## Background
Engineers who calibrate machine tools and linear stages compare an axis's travel with the wavelength of light. They already own the external beam splitter, the reflectors and the fringe counter. They need the laser interferometer measuring head: the unit that sends out the beam, receives it back and passes two signals to the counter. It stands on a tripod or magnetic stand and is aimed by hand until the spot stays put over the whole travel.

The maker is a small precision machining shop that assembles by hand. It will make 200 a year, sold as a premium instrument.

## Goals
- Measure over 10 m, at up to 1.5 m/s.
- Hold the wavelength within 0.05 ppm after warm-up.
- Aim in pitch and yaw by at least ±15 mrad, at no more than 3 mrad per turn of the control, with fingertips and without backlash. The setting stays when released.
- Let the user block the beam, or narrow it and see where it returns.
- Keep its aim under a 5 N cable pull, and survive a hand resting on its rear with 50 N.

## Constraints
- At most 340 x 90 x 85 mm at any setting, and 2 kg.
- Outgoing and returning beams side by side, 14 mm apart, 55 mm above the mounting face.
- Mounts: 3/8-16 and M8 threads below; the maker's 45° dovetail, 44 mm wide and 40 mm long; two M5 threads 32 mm apart in front.
- 12 V through a 5.5 x 2.1 mm barrel socket, at most 20 W. Signals through a six-pole M8 socket to IEC 61076-2-104.
- Laser class 2 to IEC 60825-1. No hazardous voltage within reach without tools; opening the housing cuts it.
- Rooms of 15 to 30 °C with workshop dust. Wiped with alcohol. No air blown near the beam. Outside below 55 °C.
- No moulds or casting dies.

---

## What the aim and the wavelength demand

Two numbers shape the head. At 3 mrad a turn, an adjuster with a 0.5 mm lead needs an arm of at least 0.5 / 0.003 = 167 mm. And 0.05 ppm rules out any laser that is left to drift.

The loads are small: a 5 N cable pull at the rear, 50 N from a hand, and the weight. The springs that remove backlash must beat the cable at their weakest setting, and the contact points must take the hand at the springs' strongest.

| Choice | Taken | Alternative | Why it loses |
|---|---|---|---|
| Light | Helium-neon tube, its two modes balanced by a heater | The same tube, free-running | Modes of a 150 mm tube lie 1 GHz apart; 1 GHz / 474 THz = 2.1 ppm |
| Tube | 150 mm, in line with the beam | 250 mm, for more power | 100 mm more makes 400 mm overall, against 340 |
| Stage | Pivot under the nose, adjusters behind the head | Compact tilt stage with a 60 mm arm | 0.5 / 60 = 8.3 mrad a turn |
| Adjuster thread | M6 x 0.5 | M6 x 1 | 1 / 252 = 4.0 mrad a turn |
| Cover | Extruded, then milled | Milled from solid | About three quarters of a 197 x 70 x 37 mm block becomes chips |

## A long head on a longer lever

The head is 245 x 70 x 44 mm. Yaw and pitch axes cross 24 mm behind the nose, so 17.8 mrad of yaw shifts the ports sideways by only 0.4 mm. The lift screw stands 252 mm behind the pivot and the yaw screw 239 mm, which gives 0.5 / 252 = 2.0 and 0.5 / 239 = 2.1 mrad a turn. Stops allow 4.5 and 4.25 mm each way: ±17.9 and ±17.8 mrad.

The pitch knob turns a captive brass nut. A cross pin in a slot keeps the lift screw from turning, so it rises and lifts the head's tail. The yaw screw pushes the tail sideways. Each screw ends in a 4 mm ball on a hardened pad, and a spring presses the tail back:

- Pitch: 1.24 N/mm, compressed 10 to 19 mm, 12 to 24 N.
- Yaw: 1.65 N/mm, compressed 10.75 to 19.25 mm, 18 to 32 N.

A 5 N pull on a plug 35 mm behind the panel puts 5 x 259 / 239 = 5.4 N on the yaw ball and less on the lift ball, so both stay seated. The thread's lead angle, about 1.6°, is well below the friction angle, so the screws hold. A greased O-ring brakes each knob.

The pads must be hard. With the spring at 24 N, up to 6 N of weight and 44 N from the hand, the lift ball carries 74 N: 0.388 x (74 x 206 000² / 2²)^(1/3) = 3.6 GPa. Steel of 58 HRC takes about 4 GPa without a visible dent. Bare aluminium would dent under the spring alone.

## Keeping the tube still, warm and centred

The 25 mm tube lies on the outgoing beam's axis. Its length sets the wavelength: glass grows about 0.5 µm/K over 150 mm, and 0.32 µm already shifts it by a whole mode. A foil heater holds the tube near 70 °C. Behind it, a closed hood over the control board splits the two modes onto two photodiodes, whose balance steers the heater.

Two carriers hold the tube. Nylon screws centre it while it is lit, then a 0.75 mm bed of silicone is poured round it. An aluminium clamp grows about seven times as much as the glass, so it would work loose as it warms.

The high-voltage module stands beside the heater, behind a bright aluminium shield. The cover's roof is relieved over the tube, which widens the gap above the heater from 0.7 to 1.7 mm.

The tube starts at 6 kV, with the anode's bare end 7 mm from the brass cell of the optics. Between sharp edges 6 kV can jump about 6 mm, which leaves too little for dust. So a GPO-3 guard covers the cell and the face around it, with only a 2 mm hole for the beam, and silicone seals it round the lens. The way round the guard is 1.5 + 6.1 + 4.3 = 11.9 mm.

## Beam out, fringes back

A tube beam of about 0.63 mm would spread to some 26 mm over the 20 m there and back. Lenses of -6 and 50 mm widen it to 0.63 x 50 / 6 = 5.3 mm; it returns at about 6.1 mm, through 7 mm ports. Between the lenses a polarising cube passes one mode, and the other ends in a blind black hole.

The returning light is halved. Wave plates and polarising cubes turn the halves into sine and cosine on balanced photodiodes, one cycle per 316.5 nm. The signal board is the lid of this optics block.

A disc at the nose clicks into place every 90°: open, closed, or a 2 mm hole with a target over the return port. A 3 mm ball holds it with 2.7 N/mm x 2.3 mm = 6 N.

## Pieces for 200 a year without moulds

| Pieces | Material | Process | What it asks of the shape |
|---|---|---|---|
| Cover | 6063 | Extrude, saw, mill, anodise | Open section, feet thick enough for threads |
| Front cap | 6061 | Mill, powder coat | Round pocket corners, masked seats |
| Chassis, base, tail plate, rear panel | 6061 | Mill from plate, anodise | Round inside corners |
| Yoke, rear block, carriers, optics block | 6061 | Mill, anodise | Pivot holes in line |
| Tail | 7075 | Mill, anodise | Recesses for the pads |
| Knobs, swivel, shutter | 6061 | Turn, then drill or mill | Fits cut in one chucking |
| Nut, bush, lens barrel, cell, shutter seat | Brass C360 | Turn | Round parts with few cross holes |
| Adjusting screws | 303 stainless | Turn, passivate | Thread relief under the head |
| Pads | 440C stainless | Turn, harden, grind | Plain discs |
| Heat shield | 5052 | Laser, bend | One bend |
| Ballast holder, anode guard; sampler hood | GPO-3; phenolic laminate | Mill | Blocks that insulate |
| Spring shoe; plunger | PTFE; acetal | Mill; turn | Plain sliding faces |
| Springs | Spring steel | Coil | Clear of solid at full travel |
| Status window; thrust washer; panel seal | Acrylic; acetal; foam | Laser | Flat, one thickness |
| Light guide | Acrylic | Saw, polish | Stock rod |

Bought: tube, heater, module, ballast resistor, lenses, cubes and wave plates, sockets, switches, warning label, springy clips, O-rings and fasteners. The M8 and 3/8-16 threads go through the base's full 10 mm.

## Building it from the chassis outwards

1. Tube with heater and carriers onto the chassis, then ballast and anode cap, while the space in front is free.
2. Filled optics block with its board and anode guard. The control board slides in from the rear, its hood over the tube's end.
3. Light the tube, centre it, focus, pour the beds. Lay the signal wires sideways into the carriers' notches.
4. Shield, module and high-voltage leads, then the rear panel, wired while loose.
5. Cover with its label, nose cap with shutter, yoke and tail.
6. Fit tail plate, lift nut, knob, lift screw and swivel to the base. Hang the head on its pivot screws; fit shoe, pitch spring and rear block, then plunger and yaw spring.

## Against the brief

| Target | Verdict |
|---|---|
| 10 m travel | Beam met on paper: 6.1 mm into a 7 mm port. Signal to be tested |
| 1.5 m/s | To be tested; 1.5 / 316.5 nm = 4.7 MHz |
| 0.05 ppm | To be tested |
| ±15 mrad, 3 mrad a turn | Met: ±17.8 and 2.1 at the worse axis |
| No backlash, setting stays | Springs press at both ends of travel; to be tested |
| Fingertip torque | To be tested with grease and O-rings |
| Block, narrow and see the beam | Met: three settings |
| 5 N cable pull | Balls stay seated: 5.4 N against at least 12 N. Stiffness to be tested |
| 50 N hand | Met: 3.6 GPa, against about 4, at the lift ball, the hardest-pressed contact |
| 340 x 90 x 85 mm | Met: 301 x 78 x 75 mm swept over all settings |
| 2 kg | Met: 1.65 kg |
| Beam positions, mounts, sockets | Met: beams 14 mm apart, 55 mm up when level; 3/8-16 and M8; 45° dovetail 44 x 40 mm; two M5 32 mm apart; 5.5 x 2.1 mm and six-pole M8 sockets |
| 20 W | Met: heater 8, module 7, boards about 1, total 16 W |
| Class 2 | Power not shown: the tube is rated 0.9 mW against 1 mW, and its maker must still confirm that it never gives more. A 60 x 24 mm label on the cover, on the yaw knob's side, carries the laser symbol, "do not stare into beam", class, power, wavelength and the laser standard with its date, printed under clear polyester so that alcohol doesn't lift it |
| Voltage out of reach, cut on opening | Partly missed: cover, cap and rear panel each press a switch, and the three in series cut the module when any one opens. The charge that stays behind still needs its bleed resistor |
| Below 55 °C outside | To be tested; once warm, about 11 W / (0.062 m² x 10 W/m²K) = 18 K, so 48 °C. The heater's 3 W share of this has to be worked out: its full 8 W would give 56 °C, and the control board would have to cap it |
| Rooms of 15 to 30 °C | Not shown: work out whether 8 W holds the tube near 70 °C in the coldest room, and whether the module's case stays below its 60 °C in the warmest |
| Dust, no blown air | No fan; bonded windows and a foam seal. Dust to be tested |
| Alcohol | To be tested: the acrylic status window may craze, and must then become glass |
| No moulds or casting dies | Met: one extrusion die |
| Premium price | Not costed |

I accept these weak spots, except the first two, which can give a shock. Before release the first must pass its test and the second must be mended:

- The guard at the anode is sized by a rule of thumb for clean air. It has to be tested at the 6 kV start, with workshop dust on it.
- The tube keeps a charge after switch-off and must be discharged before service. Changing it means taking the head off its stage. A bleed resistor across the module's output must drain the charge after a housing switch trips and before a hand can reach in; its value has to be worked out, as it also loads the start.
- The cover is only 1.3 mm thick behind its deepest grooves.
- The yaw bush is held against the spring by its press fit alone.

The model doesn't have the bleed resistor yet.

design.py (build123d, millimetres) builds the pieces and their assembly, and ends with product, the parts list, where each made piece names the folder of its shop programs. Its other words: bodies: what moves as one, the first standing still; joins: how the copies of a body hold; joints: a tree, each at 0 in the pose drawn; holds_by: the pair that keeps a setting, or hand, or load; flexible: thin and springy; stops: copies that meet at the end of a range; couples: gears, screws, belts and cables; followers: pushed along until they touch; springs: their two ends; order: each copy with the way it comes from, and how far; show: about six seconds of the product at work; yearly: how many are made in a year; spec: the ratings, loads, sizes and flows of such a product; harnesses: wires and cables with their ends, holds and runs, cut to length. Part 1 of 3:

FILE: design.py
"""Laser interferometer measuring head on a pitch and yaw stage. The beam leaves along +x."""
from math import atan, cos, degrees, pi, radians, sin, sqrt, tan

from build123d import *


# Fasteners: every fixing, pivot, stop and set screw takes threadlocker
PITCH = {2.5: 0.45, 3: 0.5, 4: 0.7, 5: 0.8, 8: 1.25, 9.525: 1.5875, 10: 1.5}
CLEAR = {2.5: 2.7, 3: 3.4, 4: 4.5}
CBORE = {2.5: 4.8, 3: 6, 4: 7.5}
CSINK_D, CSINK_HEAD = 9.2, 2.24 * 4
TAP_DEPTH, SET_SCREW_L = 7, 5
EDGE, CORNER = 0.5, 1

# Head: one section for chassis, cover and cap, with each round sunk between two ledges
HEAD_L, HEAD_W, HEAD_H, HEAD_Z = 245, 70, 44, 27
ROUND, SIDE_LEDGE, TOP_LEDGE = 6, 0.5, 1
CREASE = ROUND + TOP_LEDGE
SIDE = HEAD_W / 2
FLAT = SIDE - SIDE_LEDGE - ROUND
CAP_L, DECK_T = 47.5, 10
FLOOR_Z, DECK_Z, TOP_Z = HEAD_Z + CREASE, HEAD_Z + DECK_T, HEAD_Z + HEAD_H
BEAM_Y, BEAM_Z = 7, 55  # the beam leaves at +y and returns at -y

# Cover
COVER_H, WALL, ROOF, ROOF_R = HEAD_H - CREASE, 5, 2.5, 11  # inside
FOOT_Y, FOOT_H, FOOT_RELIEF, COVER_REAR = 25, 6, 9, 0.3 - HEAD_L
ROOF_RELIEF_SIZE, ROOF_LEFT = (130, 17), 1.5  # over the tube
GROOVE_W, GROOVE_PITCH, GROOVE_DEPTH, GROOVE_END = 5.8, 9.6, 3, 8.5
NEAR_START, FAR_START, GROOVE_KNEE, GROOVE_R = 20.5, 16.5, 4.5, 3
FAR_GROOVES = [-201.5 + k * GROOVE_PITCH for k in range(16)]
NEAR_GROOVES = FAR_GROOVES[2:6]
STATUS_AT, STATUS_SIZE, STATUS_R = (-233.5, 11.5), (10.5, 13), 1.3
STATUS_SINK, STATUS_LEDGE, STATUS_T, GUIDE_D, GUIDE_L = 1.5, 1.2, 1, 5, 28
LABEL_AT, LABEL_SIZE, LABEL_T = (-100, 49), (60, 24), 0.2  # x and z on the near side, clear of the grooves

# Front cap and shutter
CAP_H, CAP_WALL, CAP_R = HEAD_H - DECK_T, 8, 6.5  # inside
SHUTTER_D, SHUTTER_T, SHUTTER_X, SHUTTER_EDGE = 29.5, 3.4, 1.1, 1.2
OPENING_D, TARGET_D, TARGET_SINK = 8.5, 7, 0.5
PINHOLE_D = 2  # narrow beam for aiming
STEM_D, STEM_L, STEM_GROOVE, STEM_CLIP_W = 4, 11.3, 3.2, 0.7
STEM_CLIP = SHUTTER_X + CAP_WALL - 0.05
SEAT_D, SEAT_T, SEAT_SINK = 29, 1.8, 1
SEAT_HUB, HUB_ROOM = (6.5, 3.5), (6.8, 4.8)
PORT_D, PANE_D, PANE_T, PANE_SINK = 7, 8, 2, 7
BALL_D, DIMPLE_D, DETENT_R, DETENT_D, DETENT_DEPTH = 3, 2, 11, 3.1, 6.5
DETENT_OFF = DETENT_R * sin(radians(45))
DETENT_SPRING = dict(wire=0.4, outer=2.8, active_coils=7, free_length=7.7, fitted_length=5.4)  # 6 N
PLAY, BOND = 0.04, 0.1  # on the diameter of running and of glued fits

# Rear panel
PANEL_T, FLANGE_W, FLANGE_Z, FLANGE_R = 3, 64, (0.3, 23), 4
PANEL_GAP, SEAL_W, SEAL_T = 1.4, 2, 2  # cover and chassis squeeze the closed-cell seal by 30%
SOCKET_D, SOCKET_Y, SOCKET_Z, SOCKET_FLAT, SOCKET_NUT_T = 8.2, (-20, -4, 20), 61, 3.3, 3  # power, data and switch
COUPLING_H, COUPLING_DEPTH, CONTACTS_D = 6, 5.5, 5.4  # female M8 x 1 coupling of the data socket, IEC 61076-2-104
SOCKET_BODY_R, SOCKET_BODY_L, LUG_SIZE, LUG_PITCH = 3.25, 13, (0.5, 2, 5), 4  # behind the panel, and the switch's solder lugs
SOCKET_BODY = [(0, -SOCKET_BODY_L), (SOCKET_BODY_R, -SOCKET_BODY_L), (SOCKET_BODY_R, -8), (4, -8), (4, 0), (5, 0)]
PANEL_SCREWS = [(y, CREASE / 2) for y in (-12, 12)]

# Laser tube, its carriers and its supply
TUBE_X, TUBE_D, TUBE_L, HEATER_L = -141, 25, 150, 66  # the earthed cathode is at the rear; the anode stands 7 clear of the optics
CARRIER_X, CARRIER_T, CARRIER_W, CARRIER_H, CARRIER_BORE = (TUBE_X - 43, TUBE_X + 43), 10, 34, 28, 26.5
CARRIER_SCREW_Y, CENTRING_L = (BEAM_Y - 12, BEAM_Y + 9), 4  # uneven, so that a carrier fits only with its wire notch on the far side
BALLAST_AT, BALLAST_D, BALLAST_L, BALLAST_HOLE = (-80, -17.5, 52), 8, 22, 8.3
HOLDER_T, HOLDER_W, HOLDER_H = 8, 13, 24.5
SUPPLY_SIZE, SUPPLY_X, SUPPLY_Y, SUPPLY_HOLES = (66, 18, 25), -144, -20, (-25, 25)
SHIELD_T, SHIELD_R, SHIELD_L, SHIELD_H, SHIELD_Y = 0.76, 1, 68, 28, SUPPLY_SIZE[1] / 2 + 1.5
SUPPLY_REAR, SUPPLY_FRONT, SUPPLY_TOP = SUPPLY_X - SUPPLY_SIZE[0] / 2, SUPPLY_X + SUPPLY_SIZE[0] / 2, FLOOR_Z + SHIELD_T + SUPPLY_SIZE[2]
BOND_AT, TAG_L, TAG_H = (-96, -18), 5, 4.5
STUB_D, STUB_L = 8, 10  # the metal mirror mounts are the tube's terminals

# Control board and mode sampler
BOARD_T, BOARD_R, BOARD_HOLE, SPACER_H, WASHER_T = 1.6, 2, 3.2, 4, 0.5
CONTROL_X, CONTROL_Z, CONTROL_SIZE = -215, FLOOR_Z + SPACER_H, (50, 48)
CONTROL_HOLES = [(-21, -20), (-21, 20), (21, -20), (10, 20)]  # a key reaches each past the tube
HEADERS = {"power": (-12.25, -19.5), "supply": (7.5, -20), "heater": (-2.5, -20), "signal": (-5.5, 20), "data": (-21, -6)}
PANEL_SWITCH = (-23.75, 13)  # the rear panel presses it; in series with the interlocks of cover and cap
INLET_PITCH = 2.5  # the power header is a JST XH and the others are PH, so that the two 2-pole leads cannot be swapped
CUBE, WAVE_T = 5, 1
NEST_R, RELIEF_D, RELIEF_IN = 2.1, 3.2, 1  # cemented rows of cubes lie in the relieved corners of a nest
SAMPLER_X, SAMPLER_Z, SAMPLER_H, SAMPLER_ROOM_H = -222, CONTROL_Z + BOARD_T, 22, 3
SAMPLER_HOOD, SAMPLER_ROOM, SAMPLER_NEST = (-8, -7, 9, 7), (-6, -5, 7.2, 5), (-CUBE, -4.5, 7.2, CUBE / 2)
SAMPLER_FOOT_Y, SAMPLER_FOOT_H, SAMPLER_SCREWS = -13.5, 7, [(-4, -10), (5, -10)]
SAMPLER_AXIS, STUB_HOLE = BEAM_Z - SAMPLER_Z, 10

# Optics block: expander in the bore, receiver in the pocket, signal board as its lid
OPTICS_X, OPTICS_L, OPTICS_Y, OPTICS_H = -15.5, 42, (-23, 18), 25.5
AXIS_H = BEAM_Z - DECK_Z
BRANCH_Y, SPLITTER_X = (-BEAM_Y, -16), -13
WAVE_X, ANALYSER_X = SPLITTER_X - (CUBE + WAVE_T) / 2, SPLITTER_X - CUBE - WAVE_T
RECEIVER = (-29, -20.5, -8, -2, 3.5)
RECEIVER_NEST = (ANALYSER_X - 1.5 * CUBE, BRANCH_Y[1] - CUBE / 2, RECEIVER[2], BRANCH_Y[0] + CUBE / 2)
OPTICS_SCREWS = [(-26.5, -14), (-26.5, 10), (-8, -2)]
SIGNAL_HOLES, SIGNAL_HEADER, SIGNAL_Z = [(-4, -18.5), (-33, -6)], (-37.5, 8), DECK_Z + OPTICS_H + WASHER_T
INTERLOCKS = [(-37, -16), (-5, -8)]  # under the cover and under the cap
BARREL_D, BARREL_LOCKS = 11.5, (-11.5, -30.5)
BARREL_X, BARREL_L, BARREL_BORE, LENS_D, LENS_SINK = -11.5, 18, 8, 10, 2
FOCUS_D, FOCUS_PITCH, FOCUS_NECK, FOCUS_TAP, PILOT_L = 12, 0.5, 11.2, 9, 7  # the barrel screws 1 each way
RIM_D, RIM_T, TOMMY_D = 15, 3, 1.5
LENS_SPACING = 43.5  # between the flat faces: collimated, with cube and wave plate in the path
CELL_L, CELL_BORE, CELL_LENS_D, CELL_ROOM = 18, 4, 6, (7.3, 15)
CELL_X, CELL_CUBE = BARREL_X - 2 * LENS_SINK - LENS_SPACING + CELL_L, CELL_ROOM[1] - CUBE / 2
LIGHT_D, TRAP_D, TRAP_DEPTH, TRAP_X = 3, 4, 24, CELL_X - CELL_CUBE - OPTICS_X

# Wire holders and high-voltage terminals
LOOM_Y, LOOM_D, LOOM_NOTCH_W, LOOM_NOTCH_DEPTH, LOOM_NOTCH_R = 21, 3.2, 6, 5, 2.2  # the signal loom runs low along the far side
ANCHOR_FIRST, ANCHOR_PITCH, ANCHOR_W, ANCHOR_H, ANCHOR_TAB, ANCHOR_TAB_T = -165, 43, 7, 6, 7, 1.5
ANCHOR_X, ANCHOR_SLOT, ANCHOR_SLOT_Z = [ANCHOR_FIRST + k * ANCHOR_PITCH for k in range(3)], (3.2, 1.8), 3.5  # for ties 2.5 wide
LOOM_Z = FLOOR_Z + ANCHOR_H + LOOM_D / 2
GRIP_TIGHT = 0.2  # on the diameter of clips and silicone sleeves
P_CLIP_Y, P_CLIP_Z, P_CLIP_BORE, P_CLIP_T, P_CLIP_W, P_CLIP_REACH = 5, 52.5, 3 - GRIP_TIGHT, 1, 6.4, 6.5
P_CLIP_X = PANEL_T - HEAD_L + P_CLIP_T + P_CLIP_BORE / 2
HEATER_T, PATCH_SIZE, PATCH_ANGLE = 0.3, (12, 6, 1.6), 45  # the patch covers the heater's lead joints, thermistor and cut-out
CATHODE_X, CATHODE_CLIP_W, CATHODE_CLIP_T, CATHODE_LUG = -209.5, 4, 0.3, 9
ANODE_X, ANODE_CAP_D, ANODE_CAP_L, ANODE_CAP_HOLE = TUBE_X + (TUBE_L - STUB_L) / 2, 13, 11.5, 4
SPOUT_D, SPOUT_L, SPOUT_ANGLE = 5, 10, 150
GUARD_D, GUARD_T, GUARD_BORE, GUARD_SINK, GUARD_HOLE = 15, 4.3, 11.9, 2.3, 2  # bedded in silicone on the cell's end, round the lens
COUPLER_X, COUPLER_D, COUPLER_L, COUPLER_PIN = -127, 5, (18, 10), (3, 10)  # socket and plug, from their mating face
COUPLER_CLIP_W, COUPLER_CLIP_T = 10, 1
COUPLER_Y, COUPLER_Z = BALLAST_AT[1], SUPPLY_TOP + COUPLER_CLIP_T + COUPLER_D / 2
HV_LEAD_D, HV_BEND = 2, 9
FEED_EXIT, RETURN_EXIT, BOND_EXIT = (-22, 39), (-13.5, 47), (-22, 46)  # y and z of the module's leads

# Base
BASE_X, BASE_W, BASE_T, BASE_CHIN = (-233, -5), 44, 10, 1.5
STERN_L, STERN_R = 21, 26  # the rear end is a rounded point
TAB_X, TAB_L, TAB_RECESS, TAB_GAP, TAB_H = -134, 40, 2.5, 6.5, 3
TAB_R = 1.7  # corners of the recess
MOUNTS = [(TAB_X, 9.525), (-84, 8)]  # 3/8-16 UNC for a tripod, M8 for a magnetic stand
END_HOLES, END_DEPTH = [(-16, 5.5), (16, 5.5)], 10  # M5
SIDE_HOLES, SIDE_HOLE_D, SIDE_HOLE_DEPTH = [(-22.5, 2.1), (-202.5, 2.1)], 2.5, 5

# Swivel and yoke: the yaw and pitch axes cross at the pivot
PIVOT_X, PIVOT_Z, PIVOT_D, PIVOT_TAP = -24, 18.5, 5, 6.1
SWIVEL_D, SWIVEL_H, THRUST_D, THRUST_BORE, THRUST_T = 35, 12, 34, 6.4, 0.5
SWIVEL_FLAT, SWIVEL_BORE, SWIVEL_CBORE, SWIVEL_FLOOR = 16.5, 6, 12.5, 6.8
SWIVEL_Z = BASE_T + THRUST_T
YOKE_W, YOKE_WEB, YOKE_TOP = 56, 3, HEAD_Z - PIVOT_Z
YOKE = [(-13, -7.5), (6, -7.5), (19, 7.5), (19, YOKE_TOP), (-13, YOKE_TOP)]
PIVOT_CBORE, PIVOT_SINK = 8.5, 4.4
PIVOT_Y, PIVOT_SHOULDER, PIVOT_WASHER_T, PIVOT_WASHER_SEAT, PIVOT_SPRING_H = 16, 8, 1, 10.2, 2.5
YOKE_GAP, PIVOT_SPRING_SINK = PIVOT_Y + PIVOT_WASHER_T, YOKE_W / 2 - PIVOT_Y - PIVOT_SHOULDER + PIVOT_SPRING_H
YOKE_SCREWS, YOKE_SEAT, YOKE_TAP = [(x, y) for x in (-8.5, 8.5) for y in (-22.5, 22.5)], 2, 6.5

# Tail plate, rear block and tail: x counts from the lift screw
LIFT_X, BACK = -276, -9.5
PLATE_FRONT, PLATE_H, PLATE_BEVEL, PLATE_LAND = 63, 7.5, 30, 0.5
PLATE_SCREWS, PLATE_SINK = [(50.5, -10), (50.5, 10)], 4.5
BLOCK_Z, BLOCK_H, BLOCK_FRONT, LIP_FRONT, LIP_Y = BASE_T + PLATE_H, 31.5, 2, 5, 9.5
BLOCK_SCREWS, BLOCK_SINK = [(-4, -18.5), (-4, 18.5)], 2.1
EAR_FRONT, EAR_Y, EAR_H = 20, 15.5, 23.5
ROOM_BACK, ROOM_Y, ROOM_H, ROOM_R = -7.5, 11.5, 28.5, 5  # its walls stop the tail with the balls still on their pads
YAW_X, YAW_Z = 13, 34
TAIL_Z, TAIL_W, TONGUE_T, TIP_Z, POST_H = 22.5, 13, 4.5, (6, 9), 19
HEEL_X, POST_X, TONGUE_END, TAIL_R = 8.5, (6, 26), 58, 1.7
TAIL = [(-TAIL_W / 2, TIP_Z[0]), (HEEL_X, TIP_Z[0], TAIL_R), (HEEL_X, 0), (TONGUE_END, 0), (TONGUE_END, TONGUE_T),
        (POST_X[1], TONGUE_T, TAIL_R), (POST_X[1], POST_H), (POST_X[0], POST_H), (POST_X[0], TIP_Z[1], TAIL_R), (-TAIL_W / 2, TIP_Z[1])]
TAIL_RELIEF, TAIL_WEB_Y, TAIL_SCREWS = (POST_X[0], 21), -5, [(38, 0), (51, 0)]
PAD_D, PAD_T = 11, 1.5

# Return springs: each presses through a guided piece, across which the tail slides
PITCH_SPRING = dict(wire=0.8, outer=8, active_coils=9, free_length=30, fitted_length=15.5)  # 12 to 24 N
YAW_SPRING = dict(wire=0.8, outer=6, active_coils=18, free_length=38, fitted_length=23)  # 18 to 32 N
SPRING_X, SPRING_SEAT, SPRING_SINK = -1.5, 8.4, 2
SHOE_FLOOR, SHOE_FRONT, SHOE_GAP, SHOE_RISE = 1, 4.3, 0.2, 5  # the shoe meets the roof before its spring is solid
SHOE_T = BLOCK_Z + ROOM_H - SHOE_RISE - TAIL_Z - TIP_Z[1]
PLUNGER_D, PLUNGER_L, PLUNGER_BORE, PLUNGER_NOSE, PLUNGER_HOLE = 8.4, 17, 6.3, 1.5, 8.5
SPRING_Z, SPRING_Y = TAIL_Z + TIP_Z[1] + SHOE_FLOOR, TAIL_W / 2 + PLUNGER_NOSE
SPRING_PLUG_D, SPRING_PLUG_L, SPRING_PLUG_TAP = 10, 6, 8.5
BOSS_BACK, BOSS_Y = 6.5, SPRING_Y + YAW_SPRING["fitted_length"] + SPRING_PLUG_L

# Adjusters, M6 x 0.5, greased like their pads: a head stops each screw one way, a washer or the knob the other way
SCREW_D, LEAD, NECK_D, NECK_L, TIP_BALL_D, BALL_SINK, TIGHT = 6, 0.5, 5.2, 1.1, 4, 3, 0.03
LIFT_TRAVEL, YAW_TRAVEL = 4.5, 4.25  # each way
NUT_D, NUT_L, NUT_FLAT, COLLAR_D, COLLAR_T, COLLAR_SINK = 12, 15, 5.7, 14, 3.2, 2
NUT_Z, LIFT_Z = BLOCK_Z - COLLAR_SINK, TAIL_Z + TIP_Z[0] - TIP_BALL_D + BALL_SINK
LIFT_L, LIFT_HEAD_D, LIFT_HEAD_T = 20.4, 13, LIFT_Z - LIFT_TRAVEL - NUT_Z - COLLAR_T
NUT_ROOM = (7.5, LIFT_Z - LIFT_L + LIFT_TRAVEL - NUT_Z + NUT_L)
PIN_D, PIN_L, PIN_DEPTH, PIN_TIGHT, SLOT_W, SLOT_H = 2.5, 6, 3.6, 0.02, 2.65, 14.5
BUSH_D, BUSH_L, BUSH_FLANGE, BUSH_FLANGE_T, BUSH_TIGHT = 10, 7.5, 12, 1, 0.04
DRAG_CORD, DRAG_GROOVE_W, DRAG_Z = 1.2, 1.5, -2.5  # a greased O-ring of 80 Shore brakes each knob
NUT_GROOVE, BUSH_GROOVE = 10, 7.9
YAW_END = TIP_BALL_D - BALL_SINK - TAIL_WEB_Y
YAW_L, YAW_HEAD_D, YAW_HEAD_T = BASE_W / 2 + BUSH_FLANGE_T + YAW_TRAVEL - YAW_END, 8, BASE_W / 2 - BUSH_L - YAW_TRAVEL - YAW_END
SPIGOT_D, SPIGOT_L, SPIGOT_FLAT, NOTCH_W = 5, 6, 1.5, 3.3

# Knobs
PITCH_KNOB_D, PITCH_KNOB_T, PITCH_KNOB_Z, HUB_D, HUB_H = 40, 8.5, 0.5, 16, 0.8
YAW_KNOB_D, YAW_KNOB_T, YAW_KNOB_BORE = 27, 8, 6.5
KNURL_PITCH, KNURL_DEPTH, KNOB_EDGE, LOCK_Z = 0.8, 0.2, 0.7, 3

# Screws that go up through the chassis; the three at the nose break into its round
FLOOR_SINK, DECK_SINK = CREASE - 3, DECK_T - 3
COVER_SCREWS = [(x, y) for x in (-230, -100, -60) for y in (-28, 28)]
CAP_SCREWS = [(-3, -20), (-3, 5), (-3, 20), (-42, -28.5), (-42, 28.5)]
CARRIER_SCREWS = [(x, y) for x in CARRIER_X for y in CARRIER_SCREW_Y]
CENTRING_PORTS = [(x, BEAM_Y) for x in CARRIER_X]  # for the key of the lower centring screws
SUPPLY_SCREWS = [(SUPPLY_X + x, SUPPLY_Y) for x in SUPPLY_HOLES]
FLOOR_SCREWS = CARRIER_SCREWS + SUPPLY_SCREWS + [BALLAST_AT[:2]] + COVER_SCREWS

# Screws of the wire holders
ANCHOR_SCREWS = [(x - ANCHOR_TAB, LOOM_Y) for x in ANCHOR_X]
P_CLIP_SCREW = (P_CLIP_Y, P_CLIP_Z - P_CLIP_REACH - HEAD_Z)


def moved(places, dx, dy=0):
    return [(x + dx, y + dy, *r) for x, y, *r in places]


def both_sides(half):
    """Corners (x, y, radius) on the near side, and back along the far side."""
    return half + [(x, -y, *r) for x, y, *r in reversed(half)]


def oblong(x0, y0, x1, y1, r=0):
    return [(x0, y0, r), (x1, y0, r), (x1, y1, r), (x0, y1, r)]


def centred(size, r=0, grow=0):
    return oblong(-size[0] / 2 - grow, -size[1] / 2 - grow, size[0] / 2 + grow, size[1] / 2 + grow, r)


def opening(gap):
    """The head's rear opening, less a gap all round."""
    y, low, high = SIDE - WALL - gap, CREASE + gap, HEAD_H - ROOF - gap
    return [(-y, low), (y, low), (y, high, ROOF_R - gap), (-y, high, ROOF_R - gap)]


def reliefs(nest):
    """Drilled holes that clear the two rear corners of a nest."""
    return [(nest[0] + RELIEF_IN, nest[1] + RELIEF_IN), (nest[0] + RELIEF_IN, nest[3] - RELIEF_IN)]


# Outlines, anticlockwise
DECK_SCREWS = moved(OPTICS_SCREWS, OPTICS_X) + CAP_SCREWS
NOSE = [(-CREASE, -SIDE), (-CREASE, SIDE_LEDGE - SIDE), (-TOP_LEDGE, SIDE_LEDGE - SIDE, ROUND), (-TOP_LEDGE, -FLAT), (0, -FLAT)]
SHOULDER = [(-y, x, *r) for x, y, *r in both_sides(NOSE)]  # the same rounds along the top, in y and z
LEG = [(SIDE - WALL, COVER_H - ROOF, ROOF_R), (SIDE - WALL, FOOT_H, 0.4), (FOOT_Y, FOOT_H, 0.4), (FOOT_Y, 0), (SIDE, 0)]
COVER = LEG + moved(SHOULDER, 0, COVER_H) + [(-y, z, *r) for y, z, *r in reversed(LEG)]
GROOVE_Y = SIDE - GROOVE_DEPTH
GROOVE = [(GROOVE_Y, COVER_H - GROOVE_KNEE, GROOVE_R), (GROOVE_Y, GROOVE_END), (SIDE - SIDE_LEDGE, GROOVE_END),
          (SIDE - SIDE_LEDGE, 0), (SIDE, 0), (SIDE, COVER_H)]
STATUS_REBATE = moved(centred(STATUS_SIZE, STATUS_R), *STATUS_AT)
STATUS_HOLE = moved(centred(STATUS_SIZE, STATUS_R, -STATUS_LEDGE), *STATUS_AT)
STATUS_PANE = centred(STATUS_SIZE, STATUS_R, -0.25)
FOOT_NOTCH = oblong(-HEAD_L - 10, WALL - SIDE, FOOT_RELIEF - HEAD_L, SIDE - WALL, 3.5)
FOOT_GAP = oblong(SUPPLY_X - SHIELD_L / 2 - 4, WALL - SIDE, SUPPLY_X + SHIELD_L / 2 + 4, SUPPLY_Y, 3.5)
ROOF_RELIEF = moved(centred(ROOF_RELIEF_SIZE, CAP_R), TUBE_X, BEAM_Y)
CAP_ROOM = oblong(-CAP_L - 10, -FOOT_Y, -CAP_WALL, FOOT_Y, CAP_R)
PLUG, SEAL = opening(PANEL_GAP), opening(PANEL_GAP - SEAL_W)
D_HOLE = [(-SOCKET_D / 2, -SOCKET_D / 2, 4), (SOCKET_D / 2, -SOCKET_D / 2, 4), (SOCKET_D / 2, SOCKET_FLAT + 0.1, 2), (-SOCKET_D / 2, SOCKET_FLAT + 0.1, 2)]
DATA_HOLE = moved(D_HOLE, SOCKET_Y[1], SOCKET_Z - HEAD_Z)
FLANGE = oblong(-FLANGE_W / 2, FLANGE_Z[0], FLANGE_W / 2, FLANGE_Z[1], FLANGE_R)
CARRIER = oblong(BEAM_Y - CARRIER_W / 2, 0, BEAM_Y + CARRIER_W / 2, CARRIER_H, 1.5)
LOOM_NOTCH = moved(centred((2 * LOOM_NOTCH_DEPTH, LOOM_NOTCH_W), LOOM_NOTCH_R), BEAM_Y + CARRIER_W / 2, LOOM_Z - FLOOR_Z)
HOLDER = oblong(-HOLDER_W / 2, 0, HOLDER_W / 2, HOLDER_H, CORNER)
SAMPLER_FOOT = oblong(SAMPLER_HOOD[0], SAMPLER_FOOT_Y, *SAMPLER_HOOD[2:], BOARD_R)
YOKE_NOTCH = oblong(17, -25, 27, 25, 3.5)  # lets the cap's screws out
OPTICS = oblong(-OPTICS_L, OPTICS_Y[0], 0, OPTICS_Y[1], BOARD_R)
RECESS = [(TAB_X - TAB_L / 2, -BASE_W / 2), (TAB_X - TAB_L / 2, TAB_RECESS - BASE_W / 2, TAB_R),
          (TAB_X + TAB_L / 2, TAB_RECESS - BASE_W / 2, TAB_R), (TAB_X + TAB_L / 2, -BASE_W / 2)]
STERN = [(BASE_X[0], BASE_W / 2, 0), (BASE_X[0] - STERN_L, 0, STERN_R), (BASE_X[0], -BASE_W / 2, 0)]
BASE = STERN + both_sides([*RECESS, (BASE_X[1], -BASE_W / 2, CORNER)])
TAIL_PLATE = both_sides([(BACK, -BASE_W / 2, CORNER), (PLATE_FRONT, -BASE_W / 2)])
BLOCK_FOOT = [(BACK, -BASE_W / 2, CORNER), (EAR_FRONT, -BASE_W / 2, CORNER), (EAR_FRONT, BOSS_Y, CORNER), (BOSS_BACK, BOSS_Y, CORNER),
              (BOSS_BACK, BASE_W / 2, ROOM_R), (BACK, BASE_W / 2, CORNER)]
BLOCK_TOP = both_sides([(BACK, -BASE_W / 2, CORNER), (BLOCK_FRONT, -BASE_W / 2), (BLOCK_FRONT, BLOCK_FRONT - LIP_FRONT - LIP_Y, 3.5), (LIP_FRONT, -LIP_Y, 3)])
ROOM = [(ROOM_BACK, -ROOM_Y, ROOM_R), (1, -ROOM_Y, 0), (1 + EAR_Y - ROOM_Y, -EAR_Y, ROOM_R), (EAR_FRONT + 8, -EAR_Y, ROOM_R),
        (EAR_FRONT + 8, ROOM_Y, ROOM_R), (ROOM_BACK, ROOM_Y, ROOM_R)]
SHOE = both_sides([(ROOM_BACK + SHOE_GAP, SHOE_GAP - ROOM_Y, ROOM_R - SHOE_GAP), (SHOE_FRONT, SHOE_GAP - ROOM_Y, CORNER)])
NUT_NOTCH = moved(centred((NUT_D, NOTCH_W + 1), 1.3), 0, LOCK_Z - NUT_L)  # flats for the knobs' set screws
SPIGOT_NOTCH = moved(centred((2 * SPIGOT_D, NOTCH_W), 1.3), 0, -YAW_L - LOCK_Z)


def profile(corners):
    """A face from its corners (u, v) or (u, v, radius)."""
    with BuildSketch(mode=Mode.PRIVATE) as sketch:
        Polygon(*[c[:2] for c in corners], align=None)
        for u, v, r in [c for c in corners if len(c) > 2 and c[2]]:
            fillet(sketch.vertices().sort_by_distance((u, v, 0))[0], r)
    return sketch.sketch


def prism(corners, plane, amount, mode=Mode.ADD):
    extrude(plane * profile(corners), amount, dir=plane.z_dir, mode=mode)


def holes(places, way, d, depth):
    """Flat-bottomed holes that start at the places and go that way."""
    with Locations(*[Plane(p, z_dir=way) for p in places]):
        Cylinder(d / 2, depth, align=STANDING, mode=Mode.SUBTRACT)


def tapped(places, way, d, depth=TAP_DEPTH):
    """Blind threads, drilled three pitches deeper."""
    holes(places, way, d, depth)
    holes(places, way, d - PITCH[d], depth + 3 * PITCH[d])


def turned(points, mode=Mode.ADD):
    """Revolves a half section (radius, z) about z."""
    revolve(Plane.XZ * profile(points), Axis.Z, mode=mode)


def at_z(places, z):
    return [(x, y, z) for x, y in places]


STANDING = (Align.CENTER, Align.CENTER, Align.MIN)
UP, DOWN, FRONT, REAR, NEAR, FAR = (0, 0, 1), (0, 0, -1), (1, 0, 0), (-1, 0, 0), (0, -1, 0), (0, 1, 0)
TOMMY_HOLES = [((-way[0] * RIM_D / 2, -way[1] * RIM_D / 2, BARREL_L - RIM_T / 2), way) for way in (FRONT, REAR, NEAR, FAR)]


def make_chassis():
    with BuildPart() as part:
        prism(both_sides([(-HEAD_L, -SIDE), *NOSE]), Plane.XY, DECK_T)
        prism([(-SIDE, DECK_T), *[(-y, -z, *r) for y, z, *r in SHOULDER], (SIDE, DECK_T)], Plane.YZ, -HEAD_L, Mode.INTERSECT)
        chin = [(-CREASE, 0), (0, 0), (0, CREASE), (-TOP_LEDGE, CREASE), (-TOP_LEDGE, TOP_LEDGE, ROUND), (-CREASE, TOP_LEDGE)]
        prism(chin, Plane.XZ.offset(-SIDE), HEAD_W, Mode.SUBTRACT)
        prism(oblong(-HEAD_L, -SIDE, -CAP_L, SIDE), Plane.XY.offset(CREASE), DECK_T, Mode.SUBTRACT)
        holes(at_z(FLOOR_SCREWS + DECK_SCREWS + CENTRING_PORTS, 0), UP, CLEAR[3], DECK_T)
        holes(at_z(FLOOR_SCREWS, 0), UP, CBORE[3], FLOOR_SINK)
        holes(at_z(DECK_SCREWS, 0), UP, CBORE[3], DECK_SINK)
        holes(at_z([*moved(CONTROL_HOLES, CONTROL_X), BOND_AT, *ANCHOR_SCREWS], 0), UP, 3, CREASE)
        holes(at_z(moved(TAIL_SCREWS, LIFT_X), 0), UP, 4, CREASE)
        tapped(at_z(moved(YOKE_SCREWS, PIVOT_X), 0), UP, 3, YOKE_TAP)
        tapped([(-HEAD_L, y, z) for y, z in PANEL_SCREWS], FRONT, 3)
    return part.part


def make_cover():
    with BuildPart() as part:
        prism(COVER, Plane.YZ.offset(COVER_REAR), -COVER_REAR - CAP_L)
        for places, start, turn in ((FAR_GROOVES, FAR_START, 0), (NEAR_GROOVES, NEAR_START, 180)):
            groove = extrude(Plane.YZ * profile([(start, COVER_H), *GROOVE]), GROOVE_W / 2, both=True, mode=Mode.PRIVATE)
            with Locations(*[Location((x, 0, 0), turn) for x in places]):
                add(groove, mode=Mode.SUBTRACT)
        prism(STATUS_REBATE, Plane.XY.offset(COVER_H), -STATUS_SINK, Mode.SUBTRACT)
        prism(STATUS_HOLE, Plane.XY.offset(COVER_H), -ROOF, Mode.SUBTRACT)
        prism(FOOT_NOTCH, Plane.XY, FOOT_H + 1, Mode.SUBTRACT)  # clears the rear panel
        prism(FOOT_GAP, Plane.XY, FOOT_H + 1, Mode.SUBTRACT)  # clears the high-voltage module
        prism(ROOF_RELIEF, Plane.XY, COVER_H - ROOF_LEFT, Mode.SUBTRACT)
        holes(at_z(COVER_SCREWS, 0), UP, 3, FOOT_H)
    return part.part


def make_front_cap():
    with BuildPart() as part:
        prism(both_sides([(-CAP_L, -SIDE), *NOSE]), Plane.XY, CAP_H)
        prism([(SIDE, 0), *moved(SHOULDER, 0, CAP_H), (-SIDE, 0)], Plane.YZ, -CAP_L, Mode.INTERSECT)
        chamfer(part.faces().sort_by(Axis.Z)[-1].edges().filter_by(Axis.Y), EDGE)
        prism(CAP_ROOM, Plane.XY, CAP_H - ROOF, Mode.SUBTRACT)
        ports = [(0, y, AXIS_H) for y in (-BEAM_Y, BEAM_Y)]
        holes([(0, 0, AXIS_H)], REAR, SEAT_D, SEAT_SINK)
        holes([(0, 0, AXIS_H)], REAR, *HUB_ROOM)
        holes([(0, 0, AXIS_H)], REAR, CLEAR[STEM_D], CAP_WALL)
        holes(ports, REAR, PORT_D, CAP_WALL)
        holes(ports, REAR, PANE_D + BOND, PANE_SINK)
        holes([(0, DETENT_OFF, AXIS_H - DETENT_OFF)], REAR, DETENT_D, DETENT_DEPTH)
        tapped(at_z(CAP_SCREWS, 0), UP, 3)
    return part.part


def make_rear_panel():
    with BuildPart() as part:
        prism(PLUG, Plane.YZ, PANEL_T)
        prism(FLANGE, Plane.YZ, -PANEL_T)
        holes([(0, y, SOCKET_Z - HEAD_Z) for y in SOCKET_Y[::2]], FRONT, SOCKET_D, PANEL_T)
        prism(DATA_HOLE, Plane.YZ, PANEL_T, Mode.SUBTRACT)  # its flat keeps the socket from turning
        holes([(0, y, z) for y, z in PANEL_SCREWS], REAR, CLEAR[3], PANEL_T)
        holes([(PANEL_T, *P_CLIP_SCREW)], REAR, 3, 2 * PANEL_T)
    return part.part


def make_panel_seal():
    with BuildPart() as part:
        prism(SEAL, Plane.YZ, SEAL_T)
        prism(PLUG, Plane.YZ, SEAL_T, Mode.SUBTRACT)
    return part.part


def make_light_guide():
    return make_ring(GUIDE_D, 0, GUIDE_L)


def make_status_window():
    with BuildPart() as part:
        prism(STATUS_PANE, Plane.XY, STATUS_T)
    return part.part


def make_laser_label():
    with BuildPart() as part:
        prism(centred(LABEL_SIZE, CORNER), Plane.XY, LABEL_T)
    return part.part


def make_shutter():
    r, stem = SHUTTER_D / 2, (STEM_D - PLAY) / 2
    with BuildPart() as part:
        turned([(0, -STEM_L), (stem, -STEM_L), (stem, -STEM_CLIP - STEM_CLIP_W), (STEM_GROOVE / 2, -STEM_CLIP - STEM_CLIP_W),
                (STEM_GROOVE / 2, -STEM_CLIP), (stem, -STEM_CLIP), (stem, 0), (r, 0), (r, SHUTTER_T - SHUTTER_EDGE),
                (r - SHUTTER_EDGE, SHUTTER_T), (0, SHUTTER_T)])
        holes([(0, y, 0) for y in (-BEAM_Y, BEAM_Y)], UP, OPENING_D, SHUTTER_T)
        holes([(x, 0, SHUTTER_T) for x in (-BEAM_Y, BEAM_Y)], DOWN, TARGET_D, TARGET_SINK)
        holes([(BEAM_Y, 0, 0)], UP, PINHOLE_D, SHUTTER_T)
        with PolarLocations(DETENT_R, 4, start_angle=45):
            Cone(DIMPLE_D / 2, 0, DIMPLE_D / 2, align=STANDING, mode=Mode.SUBTRACT)
    return part.part


def make_shutter_seat():
    with BuildPart() as part:
        Cylinder((SEAT_D - BOND) / 2, SEAT_T, align=STANDING)
        turned(oblong(0, -SEAT_HUB[1], SEAT_HUB[0] / 2, 0))
        Hole(STEM_D / 2)
        holes([(0, y, 0) for y in (-BEAM_Y, BEAM_Y)], UP, PORT_D, SEAT_T)
        holes([(DETENT_OFF, DETENT_OFF, 0)], UP, DETENT_D, SEAT_T)
    return part.part


def centring_holes(axis):
    """Two screws set the tube sideways, and one its height."""
    for way in (NEAR, FAR, DOWN):
        holes([axis], way, 3, CARRIER_H)


def make_tube_carrier():
    with BuildPart() as part:
        prism(CARRIER, Plane.YZ.offset(-CARRIER_T / 2), CARRIER_T)
        prism(LOOM_NOTCH, Plane.YZ.offset(-CARRIER_T / 2), CARRIER_T, Mode.SUBTRACT)
        holes([(-CARRIER_T / 2, BEAM_Y, BEAM_Z - FLOOR_Z)], FRONT, CARRIER_BORE, CARRIER_T)
        centring_holes((0, BEAM_Y, BEAM_Z - FLOOR_Z))
        tapped([(0, y, 0) for y in CARRIER_SCREW_Y], UP, 3)
    return part.part


def make_tube_bed():
    """Silicone, poured on the chassis once the centring screws have put the beam through the middle of the expander."""
    with BuildPart() as part:
        Cylinder(CARRIER_BORE / 2, CARRIER_T, rotation=(0, 90, 0))
        holes([(-CARRIER_T / 2, 0, 0)], FRONT, TUBE_D, CARRIER_T)
        centring_holes((0, 0, 0))
        split(bisect_by=Plane.XY.offset(FLOOR_Z + CARRIER_H - BEAM_Z), keep=Keep.BOTTOM)
    return part.part


def make_heat_shield():
    """Bright sheet between heater and module; its foot leads the heat into the chassis."""
    back, out = -SUPPLY_SIZE[1] / 2, SHIELD_Y + SHIELD_T
    with BuildPart() as part:
        prism([(back, 0), (out, 0, SHIELD_R + SHIELD_T), (out, SHIELD_H), (SHIELD_Y, SHIELD_H), (SHIELD_Y, SHIELD_T, SHIELD_R), (back, SHIELD_T)],
              Plane.YZ.offset(-SHIELD_L / 2), SHIELD_L)
        holes([(x, 0, 0) for x in SUPPLY_HOLES], UP, CLEAR[3], SHIELD_T)
    return part.part


def make_ballast_holder():
    with BuildPart() as part:
        prism(HOLDER, Plane.YZ.offset(-HOLDER_T / 2), HOLDER_T)
        holes([(-HOLDER_T / 2, 0, BALLAST_AT[2] - FLOOR_Z)], FRONT, BALLAST_HOLE, HOLDER_T)
        tapped([(0, 0, 0)], UP, 3)
    return part.part


def make_sampler_bracket():
    """A hood over cubes and photodiodes, shut by the board below and by the tube's rear mirror in front."""
    roof = SAMPLER_AXIS + CUBE / 2
    with BuildPart() as part:
        prism(SAMPLER_FOOT, Plane.XY, SAMPLER_H)
        prism(oblong(SAMPLER_HOOD[0], SAMPLER_FOOT_Y, SAMPLER_HOOD[2], SAMPLER_HOOD[1]), Plane.XY.offset(SAMPLER_FOOT_H), SAMPLER_H, Mode.SUBTRACT)
        prism(oblong(*SAMPLER_ROOM, NEST_R), Plane.XY, SAMPLER_ROOM_H, Mode.SUBTRACT)
        prism(oblong(*SAMPLER_NEST, NEST_R), Plane.XY, roof, Mode.SUBTRACT)
        holes(at_z(reliefs(SAMPLER_NEST), 0), UP, RELIEF_D, roof)
        holes([(CUBE, 0, SAMPLER_AXIS)], FRONT, STUB_HOLE, SAMPLER_HOOD[2])
        holes(at_z(SAMPLER_SCREWS, 0), UP, 3, SAMPLER_FOOT_H)
    return part.part


def make_optics_block():
    floor = AXIS_H - CUBE / 2
    with BuildPart() as part:
        prism(OPTICS, Plane.XY, OPTICS_H)
        prism(oblong(*RECEIVER), Plane.XY.offset(AXIS_H), OPTICS_H, Mode.SUBTRACT)
        prism(oblong(*RECEIVER_NEST, NEST_R), Plane.XY.offset(floor), OPTICS_H, Mode.SUBTRACT)
        holes(at_z(reliefs(RECEIVER_NEST), floor), UP, RELIEF_D, OPTICS_H)
        holes([(0, BEAM_Y, AXIS_H)], REAR, BARREL_D, OPTICS_L)
        holes([(0, BEAM_Y, AXIS_H)], REAR, FOCUS_D, FOCUS_TAP)
        holes([(0, -BEAM_Y, AXIS_H)], REAR, PORT_D, 2 - RECEIVER[2])
        holes([(0, -BEAM_Y, AXIS_H)], REAR, PANE_D + BOND, LENS_SINK)
        holes([(x, BEAM_Y, AXIS_H) for x in BARREL_LOCKS], FAR, 3, OPTICS_Y[1])
        holes([(TRAP_X, OPTICS_Y[1], AXIS_H)], NEAR, TRAP_D, TRAP_DEPTH)  # its black end swallows the unwanted mode
        tapped(at_z(OPTICS_SCREWS, 0), UP, 3)
        tapped(at_z(SIGNAL_HOLES, OPTICS_H), DOWN, 3)
    return part.part


def make_lens_barrel():
    """The pilot centres it and takes the set screw; a pin in the rim turns it to focus."""
    pilot, neck, rim = (BARREL_D - PLAY) / 2, FOCUS_NECK / 2, BARREL_L - RIM_T
    with BuildPart() as part:
        turned([(0, 0), (pilot, 0), (pilot, PILOT_L), (FOCUS_D / 2, PILOT_L), (FOCUS_D / 2, rim - NECK_L), (neck, rim - NECK_L), (neck, rim),
                (RIM_D / 2, rim), (RIM_D / 2, BARREL_L), (0, BARREL_L)])
        Hole(BARREL_BORE / 2)
        holes([(0, 0, BARREL_L)], DOWN, LENS_D + BOND, LENS_SINK)
        for place, way in TOMMY_HOLES:
            holes([place], way, TOMMY_D, TOMMY_D)
    return part.part


def make_polariser_cell():
    with BuildPart() as part:
        Cylinder((BARREL_D - PLAY) / 2, CELL_L, align=STANDING)
        Hole(CELL_BORE / 2)
        holes([(0, 0, CELL_L)], DOWN, CELL_LENS_D + BOND, LENS_SINK)
        holes([(0, 0, 0)], UP, *CELL_ROOM)
        holes([(0, BARREL_D / 2, CELL_CUBE)], NEAR, LIGHT_D, BARREL_D)  # the unwanted mode leaves on one side; a pin in the other turns the cell
    return part.part


def make_anode_guard():
    """Hides the cell's end from the anode, and lets only the beam through."""
    with BuildPart() as part:
        Cylinder(GUARD_D / 2, GUARD_T, align=STANDING)
        Hole(GUARD_HOLE / 2)
        holes([(0, 0, 0)], UP, GUARD_BORE, GUARD_SINK)
    return part.part


def make_control_board():
    with BuildPart() as part:
        prism(centred(CONTROL_SIZE, BOARD_R), Plane.XY, BOARD_T)
        holes(at_z(CONTROL_HOLES + moved(SAMPLER_SCREWS, SAMPLER_X - CONTROL_X, BEAM_Y), 0), UP, BOARD_HOLE, BOARD_T)
    return part.part


def make_signal_board():
    with BuildPart() as part:
        prism(OPTICS, Plane.XY, BOARD_T)
        holes(at_z(SIGNAL_HOLES, 0), UP, BOARD_HOLE, BOARD_T)
    return part.part


def make_base():
    half = BASE_W / 2
    with BuildPart() as part:
        prism(BASE, Plane.XY, BASE_T)
        chamfer(part.faces().sort_by(Axis.Z)[-1].edges(), EDGE)
        prism([(BASE_X[1] - BASE_CHIN, 0), (BASE_X[1], 0), (BASE_X[1], BASE_CHIN)], Plane.XZ.offset(-half), BASE_W, Mode.SUBTRACT)
        with Locations((TAB_X, 0)):
            Box(TAB_L + 2 * TAB_GAP, BASE_W, TAB_H, align=STANDING, mode=Mode.SUBTRACT)
        flare = [(half, 0), (half, TAB_H - TAB_RECESS), (half - TAB_RECESS, TAB_H)]
        prism(flare + [(-y, z) for y, z in reversed(flare)], Plane.YZ.offset(TAB_X - TAB_L / 2), TAB_L)
        for x, d in [*MOUNTS, (PIVOT_X, 5)]:
            holes([(x, 0, 0)], UP, d, BASE_T)
        holes(at_z(moved(PLATE_SCREWS, LIFT_X), 0), UP, CLEAR[4], BASE_T)
        holes(at_z(moved(PLATE_SCREWS, LIFT_X), 0), UP, CBORE[4], PLATE_SINK)
        tapped([(BASE_X[1], y, z) for y, z in END_HOLES], REAR, 5, END_DEPTH)
        holes([(x, -half, z) for x, z in SIDE_HOLES], FAR, SIDE_HOLE_D, SIDE_HOLE_DEPTH)
    return part.part


def make_swivel():
    with BuildPart() as part:
        Cylinder(SWIVEL_D / 2, SWIVEL_H, align=STANDING)
        Box(SWIVEL_D + 2, 2 * SWIVEL_FLAT, SWIVEL_H, align=STANDING, mode=Mode.INTERSECT)
        Hole(SWIVEL_BORE / 2)
        holes([(0, 0, SWIVEL_FLOOR)], UP, SWIVEL_CBORE, SWIVEL_H)
        for y, inward, outward in ((-PIVOT_Y, FAR, NEAR), (PIVOT_Y, NEAR, FAR)):
            holes([(0, y, PIVOT_Z - SWIVEL_Z)], outward, PIVOT_WASHER_SEAT, PIVOT_WASHER_T)
            tapped([(0, y, PIVOT_Z - SWIVEL_Z)], inward, 4, PIVOT_TAP)
    return part.part


def make_ring(outer, bore, height):
    with BuildPart() as part:
        Cylinder(outer / 2, height, align=STANDING)
        if bore:
            Hole(bore / 2)
    return part.part


def make_thrust_washer():
    return make_ring(THRUST_D, THRUST_BORE, THRUST_T)


def make_yoke():
    with BuildPart() as part:
        prism(YOKE, Plane.XZ.offset(-YOKE_W / 2), YOKE_W)
        prism(oblong(-YOKE_W, -YOKE_GAP, YOKE_W, YOKE_GAP), Plane.XY.offset(YOKE_TOP - YOKE_WEB), -YOKE_W, Mode.SUBTRACT)
        prism(YOKE_NOTCH, Plane.XY, YOKE_TOP, Mode.SUBTRACT)
        holes([(0, -YOKE_W / 2, 0)], FAR, PIVOT_D, YOKE_W)
        holes([(0, -YOKE_W / 2, 0)], FAR, PIVOT_CBORE, PIVOT_SINK)
        holes([(0, YOKE_W / 2, 0)], NEAR, PIVOT_CBORE, PIVOT_SPRING_SINK)
        holes(at_z(YOKE_SCREWS, YOKE_SEAT), UP, CLEAR[3], YOKE_TOP)
        holes(at_z(YOKE_SCREWS, YOKE_SEAT), DOWN, CBORE[3], PIVOT_Z)
    return part.part


def make_tail_plate():
    setback = (PLATE_H - PLATE_LAND) * tan(radians(PLATE_BEVEL))
    with BuildPart() as part:
        prism(TAIL_PLATE, Plane.XY, PLATE_H)
        bevel = [(PLATE_FRONT, PLATE_LAND), (PLATE_FRONT, PLATE_H), (PLATE_FRONT - setback, PLATE_H)]
        prism(bevel, Plane.XZ.offset(-BASE_W / 2), BASE_W, Mode.SUBTRACT)
        Hole(NUT_D / 2)
        holes([(0, 0, PLATE_H)], DOWN, COLLAR_D + 0.5, COLLAR_SINK)
        holes(at_z(PLATE_SCREWS, 0), UP, 4, PLATE_H)
        holes(at_z(BLOCK_SCREWS, 0), UP, 2.5, PLATE_H)
    return part.part

def make_rear_block():
    yaw = YAW_Z - BLOCK_Z
    with BuildPart() as part:
        prism(BLOCK_TOP, Plane.XY, BLOCK_H)
        chamfer(part.faces().sort_by(Axis.Z)[-1].edges(), EDGE)
        prism(BLOCK_FOOT, Plane.XY, EAR_H)
        prism(ROOM, Plane.XY, ROOM_H, Mode.SUBTRACT)
        with BuildSketch(Plane.YZ.offset(BACK)):  # keeps the lift screw from turning
            SlotOverall(2 * SLOT_H, SLOT_W, rotation=90)
        extrude(amount=ROOM_BACK - BACK, mode=Mode.SUBTRACT)
        holes([(SPRING_X, 0, ROOM_H)], UP, SPRING_SEAT, SPRING_SINK)
        holes([(YAW_X, ROOM_Y, yaw)], FAR, PLUNGER_HOLE, BOSS_Y)
        holes([(YAW_X, BOSS_Y, yaw)], NEAR, SPRING_PLUG_D, SPRING_PLUG_TAP)
        holes([(YAW_X, -EAR_Y, yaw)], NEAR, BUSH_D, BUSH_L)
        holes(at_z(BLOCK_SCREWS, BLOCK_H), DOWN, CLEAR[2.5], BLOCK_H)
        holes(at_z(BLOCK_SCREWS, BLOCK_H), DOWN, CBORE[2.5], BLOCK_SINK)
    return part.part


def make_tail():
    half, yaw = TAIL_W / 2, YAW_Z - TAIL_Z
    with BuildPart() as part:
        prism(TAIL, Plane.XZ.offset(-half), TAIL_W)
        with BuildSketch():
            SlotCenterPoint((TONGUE_END, 0), (0, 0), TAIL_W)
        extrude(amount=POST_H, mode=Mode.INTERSECT)
        prism(oblong(TAIL_RELIEF[0], -half, TAIL_RELIEF[1], TAIL_WEB_Y), Plane.XY, POST_H, Mode.SUBTRACT)
        holes([(0, 0, TIP_Z[0])], UP, PAD_D + BOND, PAD_T)
        holes([(YAW_X, TAIL_WEB_Y, yaw)], FAR, PAD_D + BOND, PAD_T)
        with Locations(*[Plane(p, z_dir=DOWN) for p in at_z(TAIL_SCREWS, 0)]):
            CounterSinkHole(CLEAR[4] / 2, CSINK_D / 2, TONGUE_T, counter_sink_angle=90)
    return part.part


def make_pad():
    return make_ring(PAD_D, 0, PAD_T)


def make_spring_shoe():
    with BuildPart() as part:
        prism(SHOE, Plane.XY, SHOE_T)
        chamfer(part.faces().sort_by(Axis.Z)[-1].edges(), EDGE)
        holes([(SPRING_X, 0, SHOE_FLOOR)], UP, SPRING_SEAT, SHOE_T)
    return part.part


def make_plunger():
    with BuildPart() as part:
        Cylinder(PLUNGER_D / 2, PLUNGER_L, align=STANDING)
        chamfer(part.edges().sort_by(Axis.Z)[0], CORNER)
        holes([(0, 0, PLUNGER_NOSE)], UP, PLUNGER_BORE, PLUNGER_L)
    return part.part


def drag_groove(inner, outer):
    turned(oblong(inner / 2, DRAG_Z - DRAG_GROOVE_W / 2, outer / 2, DRAG_Z + DRAG_GROOVE_W / 2), Mode.SUBTRACT)


def make_lift_nut():
    with BuildPart() as part:
        turned([(SCREW_D / 2, -NUT_L), ((NUT_D - PLAY) / 2, -NUT_L), ((NUT_D - PLAY) / 2, 0), (COLLAR_D / 2, 0),
                (COLLAR_D / 2, COLLAR_T), (SCREW_D / 2, COLLAR_T)])
        holes([(0, 0, -NUT_L)], UP, *NUT_ROOM)
        drag_groove(NUT_GROOVE, COLLAR_D)
        prism(NUT_NOTCH, Plane.YZ.offset(-NUT_FLAT), -NUT_D, Mode.SUBTRACT)
    return part.part


def ball_tipped(head, thick, length):
    turned([(0, -length), (SCREW_D / 2, -length), (SCREW_D / 2, -thick - NECK_L), (NECK_D / 2, -thick - NECK_L),
            (NECK_D / 2, -thick), (head / 2, -thick), (head / 2, 0), (0, 0)])
    holes([(0, 0, 0)], DOWN, TIP_BALL_D - TIGHT, BALL_SINK)


def make_lift_screw():
    with BuildPart() as part:
        ball_tipped(LIFT_HEAD_D, LIFT_HEAD_T, LIFT_L)
        holes([(-LIFT_HEAD_D / 2, 0, -LIFT_HEAD_T / 2)], FRONT, PIN_D - PIN_TIGHT, PIN_DEPTH)
        tapped([(0, 0, -LIFT_L)], UP, 3)
    return part.part


def make_yaw_screw():
    with BuildPart() as part:
        ball_tipped(YAW_HEAD_D, YAW_HEAD_T, YAW_L)
        turned(oblong(0, -YAW_L - SPIGOT_L, (SPIGOT_D - PLAY) / 2, -YAW_L))
        prism(SPIGOT_NOTCH, Plane.YZ.offset(-SPIGOT_FLAT), -SPIGOT_D, Mode.SUBTRACT)
    return part.part


def make_yaw_bush():
    with BuildPart() as part:
        turned([(SCREW_D / 2, -BUSH_L), ((BUSH_D + BUSH_TIGHT) / 2, -BUSH_L), ((BUSH_D + BUSH_TIGHT) / 2, 0), (BUSH_FLANGE / 2, 0),
                (BUSH_FLANGE / 2, BUSH_FLANGE_T), (SCREW_D / 2, BUSH_FLANGE_T)])
        drag_groove(0, BUSH_GROOVE)
    return part.part


def make_knob(d, height, bore, depth, hub=0):
    r, teeth = d / 2, 4 * round(pi * d / KNURL_PITCH / 4)
    knurl = [(reach * cos(pi * k / teeth), reach * sin(pi * k / teeth)) for k, reach in enumerate([r, r - KNURL_DEPTH] * teeth)]
    with BuildPart() as part:
        prism(knurl, Plane.XY, height)
        turned([(0, 0), (r - KNOB_EDGE, 0), (r - KNOB_EDGE + height / 2, height / 2), (r - KNOB_EDGE, height), (0, height)], Mode.INTERSECT)
        if hub:
            Cylinder(HUB_D / 2, height + hub, align=STANDING)
        holes([(0, 0, 0)], UP, bore, depth)
        holes([(0, 0, LOCK_Z)], REAR, 3, r)  # set screw
        holes([(-bore / 2 - TAP_DEPTH, 0, LOCK_Z)], REAR, CLEAR[3], r)
    return part.part


def make_pitch_knob():
    return make_knob(PITCH_KNOB_D, PITCH_KNOB_T, NUT_D, PITCH_KNOB_T + HUB_H, HUB_H)


def make_yaw_knob():
    return make_knob(YAW_KNOB_D, YAW_KNOB_T, SPIGOT_D, YAW_KNOB_BORE)


def make_spring(wire, outer, fitted_length, **_):
    return make_ring(outer, outer - 2 * wire, fitted_length)


def make_pitch_spring():
    return make_spring(**PITCH_SPRING)


def make_yaw_spring():
    return make_spring(**YAW_SPRING)


def make_detent_spring():
    return make_spring(**DETENT_SPRING)


def make_screw(section, key):
    """A screw from its half section, which ends at the top of the head, with a hexagon socket."""
    with BuildPart() as part:
        turned([(0, section[0][1]), *section, (0, section[-1][1])])
        with BuildSketch(Plane.XY.offset(section[-1][1])):
            RegularPolygon(key / 2, 6, major_radius=False)
        extrude(amount=-0.6 * key, mode=Mode.SUBTRACT)
    return part.part


def make_cap_screw(d, length):
    head, key = {2.5: (2.25, 2), 3: (2.75, 2.5), 4: (3.5, 3)}[d]
    return make_screw([(d / 2, -length), (d / 2, 0), (head, 0), (head, 0.9 * d), (head - 0.1 * d, d)], key)


def make_set_screw(d, length):
    point = 0.7 * PITCH[d]
    return make_screw([(d / 2 - point, -length), (d / 2, point - length), (d / 2, 0)], d / 2)
